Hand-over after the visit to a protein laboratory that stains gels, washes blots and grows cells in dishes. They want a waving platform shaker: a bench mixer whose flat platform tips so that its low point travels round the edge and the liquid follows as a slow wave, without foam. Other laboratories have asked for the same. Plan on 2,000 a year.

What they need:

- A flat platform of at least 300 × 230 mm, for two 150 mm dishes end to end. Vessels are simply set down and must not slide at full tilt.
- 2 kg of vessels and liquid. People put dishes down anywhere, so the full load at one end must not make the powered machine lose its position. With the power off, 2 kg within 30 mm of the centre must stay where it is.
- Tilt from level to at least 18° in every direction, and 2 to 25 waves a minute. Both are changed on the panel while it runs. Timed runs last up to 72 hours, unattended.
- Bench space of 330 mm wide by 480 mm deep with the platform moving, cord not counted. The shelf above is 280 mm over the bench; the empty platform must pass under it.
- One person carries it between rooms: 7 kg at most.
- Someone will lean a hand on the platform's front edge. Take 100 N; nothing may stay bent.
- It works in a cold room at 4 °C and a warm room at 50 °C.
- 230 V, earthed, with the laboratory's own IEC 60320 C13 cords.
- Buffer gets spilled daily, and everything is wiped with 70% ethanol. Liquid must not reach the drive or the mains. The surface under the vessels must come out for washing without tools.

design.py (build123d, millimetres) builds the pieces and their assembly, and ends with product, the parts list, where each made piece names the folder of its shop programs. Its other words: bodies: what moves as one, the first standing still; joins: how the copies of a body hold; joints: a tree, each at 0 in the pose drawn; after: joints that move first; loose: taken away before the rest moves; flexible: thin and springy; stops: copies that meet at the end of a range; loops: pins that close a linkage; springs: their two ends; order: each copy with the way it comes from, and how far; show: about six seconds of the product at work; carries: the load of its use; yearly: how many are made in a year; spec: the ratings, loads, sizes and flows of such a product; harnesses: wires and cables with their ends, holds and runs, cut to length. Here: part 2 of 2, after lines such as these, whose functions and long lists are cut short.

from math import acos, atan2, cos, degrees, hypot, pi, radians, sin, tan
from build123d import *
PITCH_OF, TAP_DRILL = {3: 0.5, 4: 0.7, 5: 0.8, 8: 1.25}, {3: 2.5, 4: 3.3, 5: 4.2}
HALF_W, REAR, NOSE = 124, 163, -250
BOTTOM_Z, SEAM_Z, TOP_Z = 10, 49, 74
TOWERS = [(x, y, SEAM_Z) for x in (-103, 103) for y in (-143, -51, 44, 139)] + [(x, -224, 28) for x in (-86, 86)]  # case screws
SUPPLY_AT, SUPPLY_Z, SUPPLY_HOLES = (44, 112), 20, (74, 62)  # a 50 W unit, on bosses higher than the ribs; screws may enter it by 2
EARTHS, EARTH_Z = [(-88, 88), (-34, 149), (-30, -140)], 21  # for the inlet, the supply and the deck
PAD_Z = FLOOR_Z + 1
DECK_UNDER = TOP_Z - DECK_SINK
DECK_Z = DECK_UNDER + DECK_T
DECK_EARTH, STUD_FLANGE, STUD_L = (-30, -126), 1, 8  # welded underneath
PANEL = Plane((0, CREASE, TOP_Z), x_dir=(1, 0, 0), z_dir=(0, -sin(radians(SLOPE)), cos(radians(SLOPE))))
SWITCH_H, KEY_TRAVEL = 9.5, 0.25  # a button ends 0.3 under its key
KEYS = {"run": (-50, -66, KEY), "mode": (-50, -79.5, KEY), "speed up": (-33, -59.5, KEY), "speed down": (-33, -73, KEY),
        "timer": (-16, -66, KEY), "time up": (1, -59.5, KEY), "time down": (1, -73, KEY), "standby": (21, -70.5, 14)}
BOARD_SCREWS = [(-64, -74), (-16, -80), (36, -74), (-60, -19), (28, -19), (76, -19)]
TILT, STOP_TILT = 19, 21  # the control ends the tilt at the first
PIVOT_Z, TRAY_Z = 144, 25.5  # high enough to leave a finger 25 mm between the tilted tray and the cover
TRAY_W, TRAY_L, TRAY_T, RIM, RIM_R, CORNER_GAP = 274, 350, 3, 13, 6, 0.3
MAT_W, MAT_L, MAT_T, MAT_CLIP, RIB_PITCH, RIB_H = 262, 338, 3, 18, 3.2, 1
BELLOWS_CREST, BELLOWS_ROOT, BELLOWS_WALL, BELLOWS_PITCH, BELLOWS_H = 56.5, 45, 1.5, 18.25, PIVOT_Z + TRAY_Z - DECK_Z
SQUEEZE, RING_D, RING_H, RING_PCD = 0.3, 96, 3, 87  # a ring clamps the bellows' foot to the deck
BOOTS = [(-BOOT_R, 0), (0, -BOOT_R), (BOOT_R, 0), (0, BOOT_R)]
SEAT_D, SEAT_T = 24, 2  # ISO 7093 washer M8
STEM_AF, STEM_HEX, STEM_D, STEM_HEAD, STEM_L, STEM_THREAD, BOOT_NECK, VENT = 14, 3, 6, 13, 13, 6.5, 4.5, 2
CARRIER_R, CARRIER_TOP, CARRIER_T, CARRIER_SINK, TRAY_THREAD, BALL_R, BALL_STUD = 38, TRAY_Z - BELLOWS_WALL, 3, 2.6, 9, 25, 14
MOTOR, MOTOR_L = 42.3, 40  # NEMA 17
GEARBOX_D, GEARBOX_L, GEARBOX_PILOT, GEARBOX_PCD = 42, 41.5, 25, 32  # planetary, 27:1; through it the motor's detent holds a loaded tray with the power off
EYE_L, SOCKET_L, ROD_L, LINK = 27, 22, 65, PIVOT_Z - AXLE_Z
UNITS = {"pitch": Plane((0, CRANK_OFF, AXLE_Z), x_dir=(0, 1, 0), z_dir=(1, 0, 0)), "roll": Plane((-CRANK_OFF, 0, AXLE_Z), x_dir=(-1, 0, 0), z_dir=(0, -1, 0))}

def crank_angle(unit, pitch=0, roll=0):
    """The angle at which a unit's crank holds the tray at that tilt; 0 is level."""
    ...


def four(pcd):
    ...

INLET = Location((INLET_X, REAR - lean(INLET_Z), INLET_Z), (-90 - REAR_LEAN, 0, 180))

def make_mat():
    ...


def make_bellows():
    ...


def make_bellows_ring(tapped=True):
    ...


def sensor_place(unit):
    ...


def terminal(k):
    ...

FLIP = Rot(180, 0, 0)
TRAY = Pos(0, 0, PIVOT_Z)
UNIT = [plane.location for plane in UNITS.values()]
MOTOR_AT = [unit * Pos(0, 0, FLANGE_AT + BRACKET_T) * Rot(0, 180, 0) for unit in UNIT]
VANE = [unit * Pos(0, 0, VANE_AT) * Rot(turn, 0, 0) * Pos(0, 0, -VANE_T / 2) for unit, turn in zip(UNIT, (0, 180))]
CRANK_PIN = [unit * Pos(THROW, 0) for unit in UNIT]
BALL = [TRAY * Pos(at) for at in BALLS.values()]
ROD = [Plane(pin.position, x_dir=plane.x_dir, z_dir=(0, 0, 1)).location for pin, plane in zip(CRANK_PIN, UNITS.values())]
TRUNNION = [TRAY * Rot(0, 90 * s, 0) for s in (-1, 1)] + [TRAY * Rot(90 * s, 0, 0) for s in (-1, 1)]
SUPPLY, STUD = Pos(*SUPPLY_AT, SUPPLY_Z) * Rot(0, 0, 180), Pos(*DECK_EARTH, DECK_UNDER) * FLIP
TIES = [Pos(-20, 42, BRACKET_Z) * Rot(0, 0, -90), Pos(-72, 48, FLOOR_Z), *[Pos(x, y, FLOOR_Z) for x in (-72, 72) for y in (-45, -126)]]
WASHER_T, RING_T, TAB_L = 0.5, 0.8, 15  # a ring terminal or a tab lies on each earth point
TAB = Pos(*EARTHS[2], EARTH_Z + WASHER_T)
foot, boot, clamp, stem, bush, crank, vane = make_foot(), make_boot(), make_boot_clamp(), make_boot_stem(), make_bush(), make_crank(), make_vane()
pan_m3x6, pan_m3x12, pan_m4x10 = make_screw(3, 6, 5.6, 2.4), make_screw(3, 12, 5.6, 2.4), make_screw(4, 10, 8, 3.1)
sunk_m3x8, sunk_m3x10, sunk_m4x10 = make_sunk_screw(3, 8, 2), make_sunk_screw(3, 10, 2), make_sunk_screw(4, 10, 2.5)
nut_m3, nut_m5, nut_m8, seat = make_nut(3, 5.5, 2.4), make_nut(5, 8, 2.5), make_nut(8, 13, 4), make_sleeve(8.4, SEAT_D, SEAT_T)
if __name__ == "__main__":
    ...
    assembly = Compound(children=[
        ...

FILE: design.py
        *[TRAY * Pos(x, y, TRAY_Z + TRAY_T) * sunk_m3x8 for x, y in BOOTS],  # Boot screw
        TRAY * Pos(0, 0, TRAY_Z + TRAY_T) * make_mat(),  # Mat-1
        Pos(0, 0, DECK_Z) * make_bellows(),  # Bellows-1
        Pos(0, 0, DECK_Z + BELLOWS_WALL) * make_bellows_ring(),  # Bellows ring-1
        *[Pos(at) * Pos(0, 0, DECK_UNDER) * FLIP * pan_m3x6 for at in four(RING_PCD)],  # Ring screw
        *[Pos(x, y, DECK_Z + SEAT_T) * boot for x, y in BOOTS],  # Boot
        *[Pos(x, y, DECK_Z) * seat for x, y in BOOTS],  # Boot seat
        *[Pos(x, y, DECK_Z + SEAT_T) * clamp for x, y in BOOTS],  # Boot clamp
        *[Pos(x, y, DECK_UNDER) * FLIP * nut_m8 for x, y in BOOTS],  # Clamp nut
    ])


def copies(name, *numbers):
    return [f"{name}-{n}" for n in numbers]


def every(name, count):
    return copies(name, *range(1, count + 1))


def at(place, x=0, y=0, z=0):
    return list((place * Pos(x, y, z)).position)


def way(place, x=0, y=0, z=1):
    return list((place * Pos(x, y, z)).position - place.position)


def put(names, toward, travel):
    return {"put": names if isinstance(names, list) else [names], "from": list(toward), "travel": travel}


def made(name, material, finish, **more):
    return {name: {"folder": name.lower().replace(" ", "_"), "material": material, "finish": finish, **more}}


def bought(what, material, finish, grams, *threads):
    return {"bought": what, "material": material, "finish": finish, "grams": grams, "threads": list(threads)}


def thread(d, start, end, male=False):
    return {"male": male, "d": d, "pitch": PITCH_OF[d], "from": list(start), "to": list(end)}


def stop_angles(unit):
    """Crank angles at which the skirt lands, with the other axis level."""
    return sorted(crank_angle(unit, **{unit: s * STOP_TILT}) for s in (-1, 1))


def drive_steps(n):
    """Builds one drive onto the bracket."""
    unit = UNIT[n - 1]
    out, back = way(unit), way(unit, z=-1)
    return [put(f"Home sensor-{n}", ABOVE, 10), put(f"Sensor screw-{n}", ABOVE, 10),
            put([f"Motor-{n}", f"Motor shaft-{n}"], out, 25), put(copies("Motor screw", *range(4 * n - 3, 4 * n + 1)), back, 22),
            put(f"Crank-{n}", back, 18), put(f"Set screw-{n}", way(unit, x=-1, z=0), 15),
            put(f"Vane-{n}", back, 8) | {"turn": {"at": at(unit), "axis": way(VANE[n - 1]), "angle": 90}}]


def rod_steps(n):
    down = way(ROD[n - 1], z=-1)
    return [{"group": f"rod {n}", "steps": [{"put": [f"Pushrod-{n}"]}, put(f"Lock nut-{2 * n}", way(ROD[n - 1]), 16), put(f"Lock nut-{2 * n - 1}", down, 16),
                                            put([f"Rod end-{n}", f"Rod end ball-{n}"], down, 14)]}, put(f"@rod {n}", down, 14)]


def tie(n):
    return {"tie": f"Tie mount-{n}", "at": at(TIES[n - 1], z=7), "along": way(TIES[n - 1], y=-1, z=0)}


def terminals(copy, by, out, **pins):
    return {"on": copy, "by": by, "at": list(sum(map(Vector, pins.values()), Vector()) / len(pins)), "out": out, "pins": pins}


def inlet_tabs(**pins):
    return terminals("Mains inlet-1", "spade 6.3", way(INLET, z=-1), **{name: at(INLET, x, y, -29) for name, (x, y) in pins.items()}) | {"row": way(INLET, y=1, z=0)}


def supply_terminals(**pins):
    return terminals("Power supply-1", "ferrule", way(SUPPLY, x=1, z=0), **{name: at(SUPPLY, 47.5, terminal(k), 15) for name, k in pins.items()})


def eye(copy, place):
    return {"on": copy, "by": "ring M4", "at": at(place, z=WASHER_T), "out": way(place, x=1, z=0), "row": way(place)}


def base_eye(n):
    return eye(f"Earth screw-{n}", Pos(*EARTHS[n - 1], EARTH_Z) * Rot(0, 0, -90))


def earth_lead(name, after, ring_end, other, *run):
    return {"name": name, "after": after, "ends": {"ring": ring_end, "other": other}, "runs": [["ring", *run, "other"]],
            "wires": [["PE", "ring.1", "other." + next(iter(other.get("pins", "1"))), "0.75 mm2 green-yellow"]]}


ABOVE, BELOW, PIVOT = (0, 0, 1), (0, 0, -1), [0, 0, PIVOT_Z]
OVER_PANEL, UNDER_PANEL = list(PANEL.z_dir), list(-PANEL.z_dir)
STEPPER = "geared stepper motor NEMA 17, 40 long, 1.7 A, 0.42 N m, with 42 mm planetary gearbox 27:1 for 5 N m, four leads"
ROD_END, BALL_JOINT = "lined rod end, tapped M5, bore 5, tilts 13 degrees", "axial ball joint M5, ball 9, swaged shut, pull-out 1 kN, tilts 25 degrees"
TACT = "board push switch, 6 square, 9.5 high, surface mount, 1.6 N, travel 0.25"
DRIVES = list(enumerate(UNITS, 1))
SERVICE = 250  # of the leads to the cover: it is plugged up lying in front of the base, and then lifted over the carrier

product = {
    "name": "Digital waving shaker",
    "yearly": 2000,
    "pieces": {
        **made("Base", "aluminium A380", "#f4f3f7 paint"),
        **made("Cover", "PC-ABS V0", "#f7f6fa plastic"),
        **made("Deck", "steel DC01", "#efeef7 paint"),
        **made("Deck tape", "foam", "grey foam"),  # acrylic, adhesive on both faces
        **made("Keypad film", "PET", "#d5d7d6 plastic", flexible=True),
        **made("Display filter", "PC", "#2a1214 clear plastic"),
        **made("Control board", "FR4", "green plastic"),
        **made("Tray", "aluminium 5052-H32", "aluminium"),
        **made("Mat", "rubber EPDM", "black rubber"),
        **made("Bellows", "rubber EPDM", "black rubber"),
        **made("Bellows ring", "mild steel S235", "zinc steel"),
        **made("Boot", "rubber EPDM", "black rubber"),
        **made("Boot clamp", "aluminium 6061-T6", "aluminium"),
        **made("Boot stem", "aluminium 6061-T6", "aluminium"),
        **made("Bracket", "aluminium 5052-H32", "aluminium"),
        **made("Crank", "free-cutting steel 11SMnPb30", "zinc steel"),
        **made("Vane", "galvanised steel DX51D", "zinc steel"),
        **made("Post", "free-cutting steel 11SMnPb30", "zinc steel"),
        **made("Stop disc", "mild steel S235", "zinc steel"),
        **made("Lower yoke", "aluminium 6061-T6", "aluminium"), **made("Upper yoke", "aluminium 6061-T6", "aluminium"),
        **made("Cross", "aluminium 6061-T6", "aluminium"),
        **made("Carrier", "aluminium A380", "aluminium"),
        **{name: {"bought": what} for what, names in {
            "TAPPING 3.5x16": ["Case screw"], "TAPPING 2.9x8": ["Board screw"], "ISO7045 M3x6": ["Sensor screw", "Ring screw"], "ISO7045 M3x12": ["Supply screw"],
            "ISO7045 M4x10": ["Foot screw", "Earth screw", "Bracket screw"], "ISO7380 M4x10": ["Carrier screw", "Motor screw"], "ISO7380 M4x20": ["Yoke screw"],
            "ISO10642 M3x10": ["Inlet screw"], "ISO4762 M5x16": ["Post screw"], "ISO4762 M5x25": ["Crank pin"], "ISO4026 M5x10": ["Set screw"],
            "ISO4032 M3": ["Inlet nut"], "ISO4032 M4": ["Earth nut"], "ISO4035 M5": ["Lock nut"], "ISO4035 M8": ["Clamp nut"], "CLINCH M4": ["Clinch nut"],
            "ROD M5x65": ["Pushrod"], "ISO2338 5x12": ["Trunnion pin"]}.items() for name in names},
        **{name: {"bought": f"ISO10642 {size} A2", "material": "stainless steel 304", "finish": "stainless steel"} for name, size in (("Tray screw", "M4x10"), ("Boot screw", "M3x8"))},
        "Earth stud": bought("weld stud M4 x 8, ISO 13918 PT, steel 4.8, copper plated", "mild steel S235", "copper", 0.75, thread(4, (0, 0, 2), (0, 0, STUD_L), True)),
        "Boot seat": bought("large or penny washer ISO7093 M8, 24 x 2, zinc steel", "mild steel", "zinc steel", 6.2),
        "Earth tab": bought("screw-on tab 6.3 x 0.8, hole M4, tinned brass", "brass C260", "tin", 0.7),
        "Earth lock washer": bought("toothed lock washer M4, 4.3 x 8", "spring steel", "zinc steel", 0.15),
        "Foot": bought("rubber foot 20 x 10, screw hole M4, 9 kg", "rubber", "black rubber", 3.4),
        "Display": bought("LED display, 4 digits of 9 mm, red, common cathode, 5 V 0.4 W", "epoxy", "#3a0c0c plastic", 3),
        "Light pipe": bought("light pipe 3 x 7.5, flat head 5, green", "pc", "#3ddc3d clear plastic", 0.07),
        "Key switch": bought(TACT, "pa6", "black plastic", 0.25),
        "Key button": bought(TACT, "pom", "grey plastic", 0.09),
        "Mains inlet": bought("IEC appliance inlet C14, 10 A, with fuse 5 x 20 F5A, screwed, 6.3 mm tabs", "pa6", "black plastic", 18),
        "Power supply": bought("enclosed power supply 24 V 50 W, 2.2 A, 99 x 82 x 30", "aluminium", "aluminium", 230, *[thread(3, at(hole), at(hole, z=2.5)) for hole in GridLocations(*SUPPLY_HOLES, 2, 2)]),
        "Tie mount": bought("self-adhesive cable tie mount 19 x 19", "pa6", "white plastic", 0.8),
        "Motor": bought(STEPPER, "laminated steel", "black paint", 556, *[thread(4, hole, hole - (0, 0, 8)) for hole in four(GEARBOX_PCD)]),
        "Motor shaft": bought(STEPPER, "steel C45", "ground steel", 14),
        "Pin spacer": bought("spacer sleeve 5.2 x 8 x 7", "steel", "zinc steel", 1.6),
        "Post pin": bought("slotted spring pin ISO 8752 2.5 x 16, heavy duty, 4.38 kN", "spring steel", "blackened steel", 0.37) | {"flexible": True},
        "Home sensor": bought("slotted optical sensor 5 V 20 mA, gap 3.4, with three leads", "pc", "black plastic", 2),
        "Rod end": bought(ROD_END, "zinc steel", "zinc steel", 12, thread(5, (0, 0, EYE_L), (0, 0, EYE_L - 11))),
        "Rod end ball": bought(ROD_END, "bearing steel", "chrome", 3.8),
        "Ball socket": bought(BALL_JOINT, "zinc steel", "zinc steel", 11, thread(5, (0, 0, -SOCKET_L), (0, 0, 12 - SOCKET_L))),
        "Ball stud": bought(BALL_JOINT, "bearing steel", "chrome", 6.6, thread(5, (0, 0, BALL_STUD), (0, 0, BALL_STUD + 8), True)),
        "Bush": bought("dry-running collar bush for a 5 mm pin, 7 outside, 5 long", "filled pa6 with solid lubricant", "dark grey plastic", 0.2)},
    "bodies": {
        "frame": ["Base-1"],
        "cross": ["Cross-1", *every("Trunnion pin", 4)],
        "tray": ["Tray-1", "Carrier-1", "Upper yoke-1", *copies("Bush", 3, 4), *every("Carrier screw", 2), *every("Tray screw", 4), *every("Boot stem", 4), *every("Boot screw", 4), *every("Ball stud", 2)],
        "mat": ["Mat-1"],
        **{f"{u} crank": [f"{name}-{n}" for name in ("Motor shaft", "Crank", "Set screw", "Vane", "Pin spacer", "Crank pin", "Rod end ball")] for n, u in DRIVES},
        **{f"{u} rod": [f"{name}-{n}" for name in ("Pushrod", "Rod end", "Ball socket")] + copies("Lock nut", 2 * n - 1, 2 * n) for n, u in DRIVES},
        **{f"{key} button": [f"Key button-{n}"] for n, key in enumerate(KEYS, 1)}},
    "joins": [  # all machine screws and nuts but those of the earth points and the tray also have threadlocker
        ["Keypad film-1", "Cover-1", "glue"], ["Display filter-1", "Keypad film-1", "glue"], ["Light pipe-1", "Keypad film-1", "glue"],
        ["Deck tape-1", "Cover-1", "glue"], ["Deck-1", "Deck tape-1", "glue"], ["Earth stud-1", "Deck-1", "weld"],
        *[[part, "Control board-1", "solder"] for part in every("Display", 2) + every("Key switch", 8)],
        *[[nut, "Bracket-1", "press"] for nut in every("Clinch nut", 3)],  # clinched
        *[[f"Tie mount-{n}", "Bracket-1" if tie.position.Z > PAD_Z else "Base-1", "glue"] for n, tie in enumerate(TIES, 1)],
        *[[seat, "Deck-1", "glue"] for seat in every("Boot seat", 4)],  # bedded in sealant
        *[[f"Bush-{n}", "Lower yoke-1" if n < 3 else "Upper yoke-1", "press"] for n in range(1, 5)],  # oversize as sold, drawn as fitted
        *[[pin, "Cross-1", "press"] for pin in every("Trunnion pin", 4)],
        *[[f"Post pin-{n}", piece, "press"] for n in range(1, 5) for piece in ("Post-1", "Bracket-1" if n < 3 else "Lower yoke-1")]],  # slit spring pins, drawn as fitted
    "joints": [
        *[{"name": f"{u} motor", "type": "hinge", "on": "frame", "moves": f"{u} crank", "at": at(MOTOR_AT[n - 1]), "axis": way(UNIT[n - 1]), "range": stop_angles(u)} for n, u in DRIVES],
        *[{"name": f"{u} rod", "type": "ball", "on": f"{u} crank", "moves": f"{u} rod", "at": at(CRANK_PIN[n - 1]), "axis": way(ROD[n - 1])} for n, u in DRIVES],
        {"name": "pitch", "type": "hinge", "on": "frame", "moves": "cross", "at": PIVOT, "axis": [1, 0, 0]},
        {"name": "roll", "type": "hinge", "on": "cross", "moves": "tray", "at": PIVOT, "axis": [0, 1, 0]},
        {"name": "mat", "type": "slide", "on": "tray", "moves": "mat", "at": at(TRAY, z=TRAY_Z + TRAY_T), "axis": ABOVE, "range": [0, 30], "loose": True},
        *[{"name": f"{key} key", "type": "slide", "on": "frame", "moves": f"{key} button", "at": at(PANEL.location, x, y), "axis": UNDER_PANEL, "range": [0, KEY_TRAVEL]} for key, (x, y, _) in KEYS.items()]],
    "stops": [{"joint": f"{u} motor", "at": angle, "between": ["Carrier-1", "Stop disc-1"]} for u in UNITS for angle in stop_angles(u)],  # one cone of 21 degrees for both axes together
    "loops": [{"between": [f"{u} rod", "tray"], "type": "ball", "at": at(BALL[n - 1])} for n, u in DRIVES],
    "springs": [{"copy": "Bellows-1", "from": ["frame", [0, 0, DECK_Z]], "to": ["tray", at(TRAY, z=TRAY_Z)]},
                *[{"copy": f"Boot-{n}", "from": ["frame", [x, y, DECK_Z + SEAT_T]], "to": ["tray", at(TRAY, x, y, TRAY_Z - STEM_HEX)]} for n, (x, y) in enumerate(BOOTS, 1)]],  # rubber folds that also bend
    "harnesses": [
        {"name": "Mains", "after": "Supply screw-4", "ends": {"inlet": inlet_tabs(L=(-7, 3), N=(7, 3)), "supply": supply_terminals(L=0, N=1)},
         "runs": [{"via": ["inlet", 90, [-52, 102, 32], [-30, 124, 30], "supply"], "cover": "sleeve"}],
         "wires": [["L", "inlet.L", "supply.L", "0.75 mm2 brown", 0.3], ["N", "inlet.N", "supply.N", "0.75 mm2 blue", 0.3]]},
        earth_lead("Inlet earth", "Earth screw-1", base_eye(1), inlet_tabs(PE=(0, 7)), 90, [-80, 66, 26], [-66, 85, 34]),
        earth_lead("Supply earth", "Earth screw-2", base_eye(2), supply_terminals(PE=2), 35),
        earth_lead("Deck earth", "Earth nut-1", eye("Earth stud-1", STUD * Pos(0, 0, STUD_FLANGE)),
                   {"on": "Earth tab-1", "by": "spade 6.3", "at": at(TAB, TAB_L - 4, 0, RING_T / 2), "out": [1, 0, 0], "row": [0, 1, 0], "after": "@cover"}, SERVICE, [55, -140, 28], [85, -125, 45], [55, -120, 62]),
        {"name": "Supply and sensors", "after": "Tie mount-6",
         "ends": {"supply": supply_terminals(minus=3, plus=4), "power": {"board": "Control board-1", "ref": "J1"}, "sensors": {"board": "Control board-1", "ref": "J3"},
                  **{u: {"on": f"Home sensor-{n}", "by": "lead", "at": at(sensor_place(u), -4, side * 3.2, 3), "out": way(sensor_place(u), y=side, z=0), "row": way(sensor_place(u), x=1, z=0), "pitch": 1.2}
                     for (n, u), side in zip(DRIVES, (-1, 1))}},
         "holds": {f"t{n}": tie(n) for n in (1, 2, 3, 4)},
         "runs": [["supply", 100, [-40, 84, 26], "t2", 95, "t3", 80, "t4"],
                  {"via": ["t4", SERVICE, [-92, -175, 18], [-68, -208, 18], [-28, -190, 18], [-45, -156, 20], "power"], "cover": "twisted"},
                  {"via": ["t4", SERVICE, [-62, -175, 22], [-35, -215, 22], [-3, -190, 20], [-15, -156, 20], "sensors"], "cover": "ties"},
                  ["pitch", 56, [15, 41, 22], "t1", 125, [-56, 26, 23], "t3"], ["roll", 75, [-50, -17, 22], "t3"]],
         "wires": [["VIN", "supply.plus", "power.1", "AWG22 red", 0.6], ["GND", "supply.minus", "power.2", "AWG22 black", 0.6],
                   *[[net, f"{u}.{k}", f"sensors.{3 * n - 3 + k}", f"AWG26 {colour}", 0.02] for n, u in DRIVES for k, (net, colour) in enumerate([("+5V", "orange"), (f"HOME{n}", "white"), ("GND", "black")], 1)]]},
        {"name": "Motors", "after": "Tie mount-6",
         "ends": {"board": {"board": "Control board-1", "ref": "J2"},
                  **{u: {"on": f"Motor-{n}", "by": "lead", "at": at(MOTOR_AT[n - 1], MOTOR / 2, 0, 5 - GEARBOX_L - MOTOR_L), "out": way(MOTOR_AT[n - 1], x=1, z=0), "row": [0, 0, 1], "pitch": 1.6}
                     for n, u in DRIVES}},
         "holds": {f"t{n}": tie(n) for n in (5, 6)},
         "runs": [["pitch", 65, "t5", 80, "t6"], ["roll", 90, "t6"], {"via": ["t6", SERVICE, [72, -180, 18], [40, -215, 18], [8, -190, 18], [22, -156, 20], "board"], "cover": "ties"}],
         "wires": [[f"M{n}_{lead}", f"{u}.{k}", f"board.{4 * n - 4 + k}", f"AWG24 {colour}", 0.42] for n, u in DRIVES
                   for k, (lead, colour) in enumerate([("B2", "blue"), ("B1", "red"), ("A1", "black"), ("A2", "green")], 1)]}],
    "order": [
        {"put": ["Base-1"]}, put(every("Foot", 4), BELOW, 10), put(every("Foot screw", 4), BELOW, 20),
        put("Mains inlet-1", way(INLET), 40), put(every("Inlet screw", 2), way(INLET), 15), put(every("Inlet nut", 2), way(INLET, z=-1), 5),
        put("Power supply-1", ABOVE, 45), put(every("Supply screw", 4), BELOW, 15),
        put(every("Earth lock washer", len(EARTHS)), ABOVE, 45), put("Earth tab-1", ABOVE, 45), put(every("Earth screw", len(EARTHS)), ABOVE, 45),
        {"group": "gimbal", "steps": [
            {"group": "lower", "steps": [{"put": ["Lower yoke-1"]}, *[put(f"Bush-{n}", way(TRUNNION[n - 1], z=-1), 6) for n in (1, 2)]]},
            {"group": "upper", "steps": [{"put": ["Upper yoke-1"]}, *[put(f"Bush-{n}", way(TRUNNION[n - 1], z=-1), 6) for n in (3, 4)]]},
            {"group": "carrier", "steps": [{"put": ["Carrier-1"]}, *[put([f"Ball stud-{n}", f"Ball socket-{n}"], BELOW, 30) for n in (1, 2)]]},
            {"put": ["Post-1"]}, put("Stop disc-1", ABOVE, 10), put("@lower", ABOVE, 10), put(copies("Post pin", 3, 4), ABOVE, 40), put(every("Yoke screw", 2), ABOVE, 40),
            put("Cross-1", ABOVE, 20), *[put(f"Trunnion pin-{n}", way(TRUNNION[n - 1]), 15) for n in (1, 2)],
            put("@upper", ABOVE, 20), *[put(f"Trunnion pin-{n}", way(TRUNNION[n - 1]), 15) for n in (3, 4)],
            put("@carrier", ABOVE, 45), put(every("Carrier screw", 2), ABOVE, 15), *rod_steps(1), *rod_steps(2)]},
        {"group": "drive", "steps": [
            {"put": ["Bracket-1"]}, put(every("Clinch nut", 3), ABOVE, 5), *drive_steps(1), *drive_steps(2), put("@gimbal", ABOVE, 60), put(copies("Post pin", 1, 2), BELOW, 20),
            *[step for n, unit in enumerate(UNIT, 1) for step in (put(f"Pin spacer-{n}", way(unit, x=1, z=0), 20), put(f"Crank pin-{n}", way(unit, z=-1), 30))]]},
        put("@drive", ABOVE, 45), put(every("Bracket screw", 3), BELOW, 15), put(every("Post screw", 2), BELOW, 20), put(every("Tie mount", len(TIES)), ABOVE, 60),
        {"group": "cover", "steps": [
            {"group": "deck", "steps": [
                *[{"group": f"boot {n}", "steps": [{"put": [f"Boot-{n}"]}, put(f"Boot stem-{n}", ABOVE, 12), put(f"Boot clamp-{n}", BELOW, 10)]} for n in range(1, 5)],
                {"group": "bellows", "steps": [{"put": ["Bellows-1"]}, put("Bellows ring-1", BELOW, 10)]},
                {"put": ["Deck-1"]}, put("Earth stud-1", BELOW, 12), put("Earth lock washer-4", BELOW, 12), put("Earth nut-1", BELOW, 12),
                put("@bellows", ABOVE, 10), put(every("Ring screw", 4), BELOW, 10),
                put(every("Boot seat", 4), ABOVE, 10), *[put(f"@boot {n}", ABOVE, 15) for n in range(1, 5)], put(every("Clamp nut", 4), BELOW, 12)]},
            {"group": "board", "steps": [{"put": ["Control board-1"]}, put(every("Display", 2), OVER_PANEL, 10), *[put([f"Key switch-{n}", f"Key button-{n}"], OVER_PANEL, 10) for n in range(1, 9)]]},
            {"put": ["Cover-1"]}, put("Deck tape-1", ABOVE, 10), put("@deck", ABOVE, 15), put("Display filter-1", OVER_PANEL, 10), put("Light pipe-1", OVER_PANEL, 10), put("Keypad film-1", OVER_PANEL, 10),
            put("@board", UNDER_PANEL, 30), put(every("Board screw", len(BOARD_SCREWS)), UNDER_PANEL, 15)]},
        put("@cover", ABOVE, 155), put(every("Case screw", len(TOWERS)), BELOW, 60),
        put("Tray-1", ABOVE, 20), put(every("Tray screw", 4), ABOVE, 15), put(every("Boot screw", 4), ABOVE, 15), put("Mat-1", ABOVE, 20)],
    "show": [{"light": True, "seconds": 0.3}, {"move": {f"{u} motor": crank_angle(u, 2, 9) for u in UNITS}, "seconds": 0.6},
             *[{"move": {f"{u} motor": crank_angle(u, tilt * sin(k * pi / 6), tilt * cos(k * pi / 6)) for u in UNITS}, "seconds": 0.3, "steady": True}
               for k, tilt in enumerate([12, 15, 18] + [TILT] * 13 + [18, 15], 1)]],
    "carries": [{"on": ["Mat-1"], "newtons": 23}],
    "spec": {
        "size": [None, 430, None], "grams": 6100, "volts": 230, "watts": 25, "rpm": 30, "range_c": [-10, 60], "meets": ["water", "ethanol"],
        "mates": [["Bracket-1", "PCD 32"]],
        "work": [{"drive": f"{u} motor", "by": "motor", "out": u, "travel": 2 * TILT, "newtons": 3700, "rated": 2250} for u in UNITS],  # 2.3 kg at the end of the tray; at the gearbox's shaft, with 0.42 A a phase
        "loads": [{"on": "Tray-1", "newtons": 100, "way": BELOW, "at": at(TRAY, 0, 10 - TRAY_L / 2, TRAY_Z + TRAY_T)}],  # a hand that leans on the front edge
        "acts": [
            {"act": "lift", "mate": "bench", "from": 0, "to": 100, "grip": "Base-1", "at": [HALF_W - 12, -45, BOTTOM_Z], "by": ["weight"],
             "curve": [[0, 0], [1, 60], [100, 60]], "source": "worked"},
            {"act": "push the cord in", "mate": "IEC C13 plug", "from": 0, "to": 16, "grip": "Mains inlet-1", "at": at(INLET, z=3), "hold": "Base-1", "by": ["contact springs of the plug"],
             "curve": [[0, 0], [4, 2], [7, 35], [10, 25], [15.5, 25], [16, 50]], "source": "usual for a C13 plug"},
            {"act": "lift the mat out", "joint": "mat", "from": 0, "to": 30, "grip": "Mat-1", "at": at(TRAY, MAT_W / 2 - MAT_CLIP / 2, MAT_CLIP / 2 - MAT_L / 2, TRAY_Z + TRAY_T + 1), "hold": "Tray-1",
             "by": ["weight"], "curve": [[0, 0], [1, 2.5], [30, 2.5]], "source": "worked"},
            {"act": "set a full dish down", "mate": "dish 150", "from": 0, "to": 50, "grip": "Mat-1", "at": at(TRAY, z=TRAY_Z + TRAY_T + MAT_T), "hold": "Base-1", "by": ["weight"],
             "curve": [[0, -1.2], [49, -1.2], [50, 0]], "source": "worked"},
            {"act": "key press", "joint": "standby key", "from": 0, "to": KEY_TRAVEL, "grip": "Key button-8", "at": at(PANEL.location, *KEYS["standby"][:2]), "hold": "Base-1",
             "by": ["the switch's dome", "the embossed film"], "curve": [[0, 0], [0.12, 2.4], [0.2, 1.9], [KEY_TRAVEL, 2.8]], "source": "worked"}]},
}
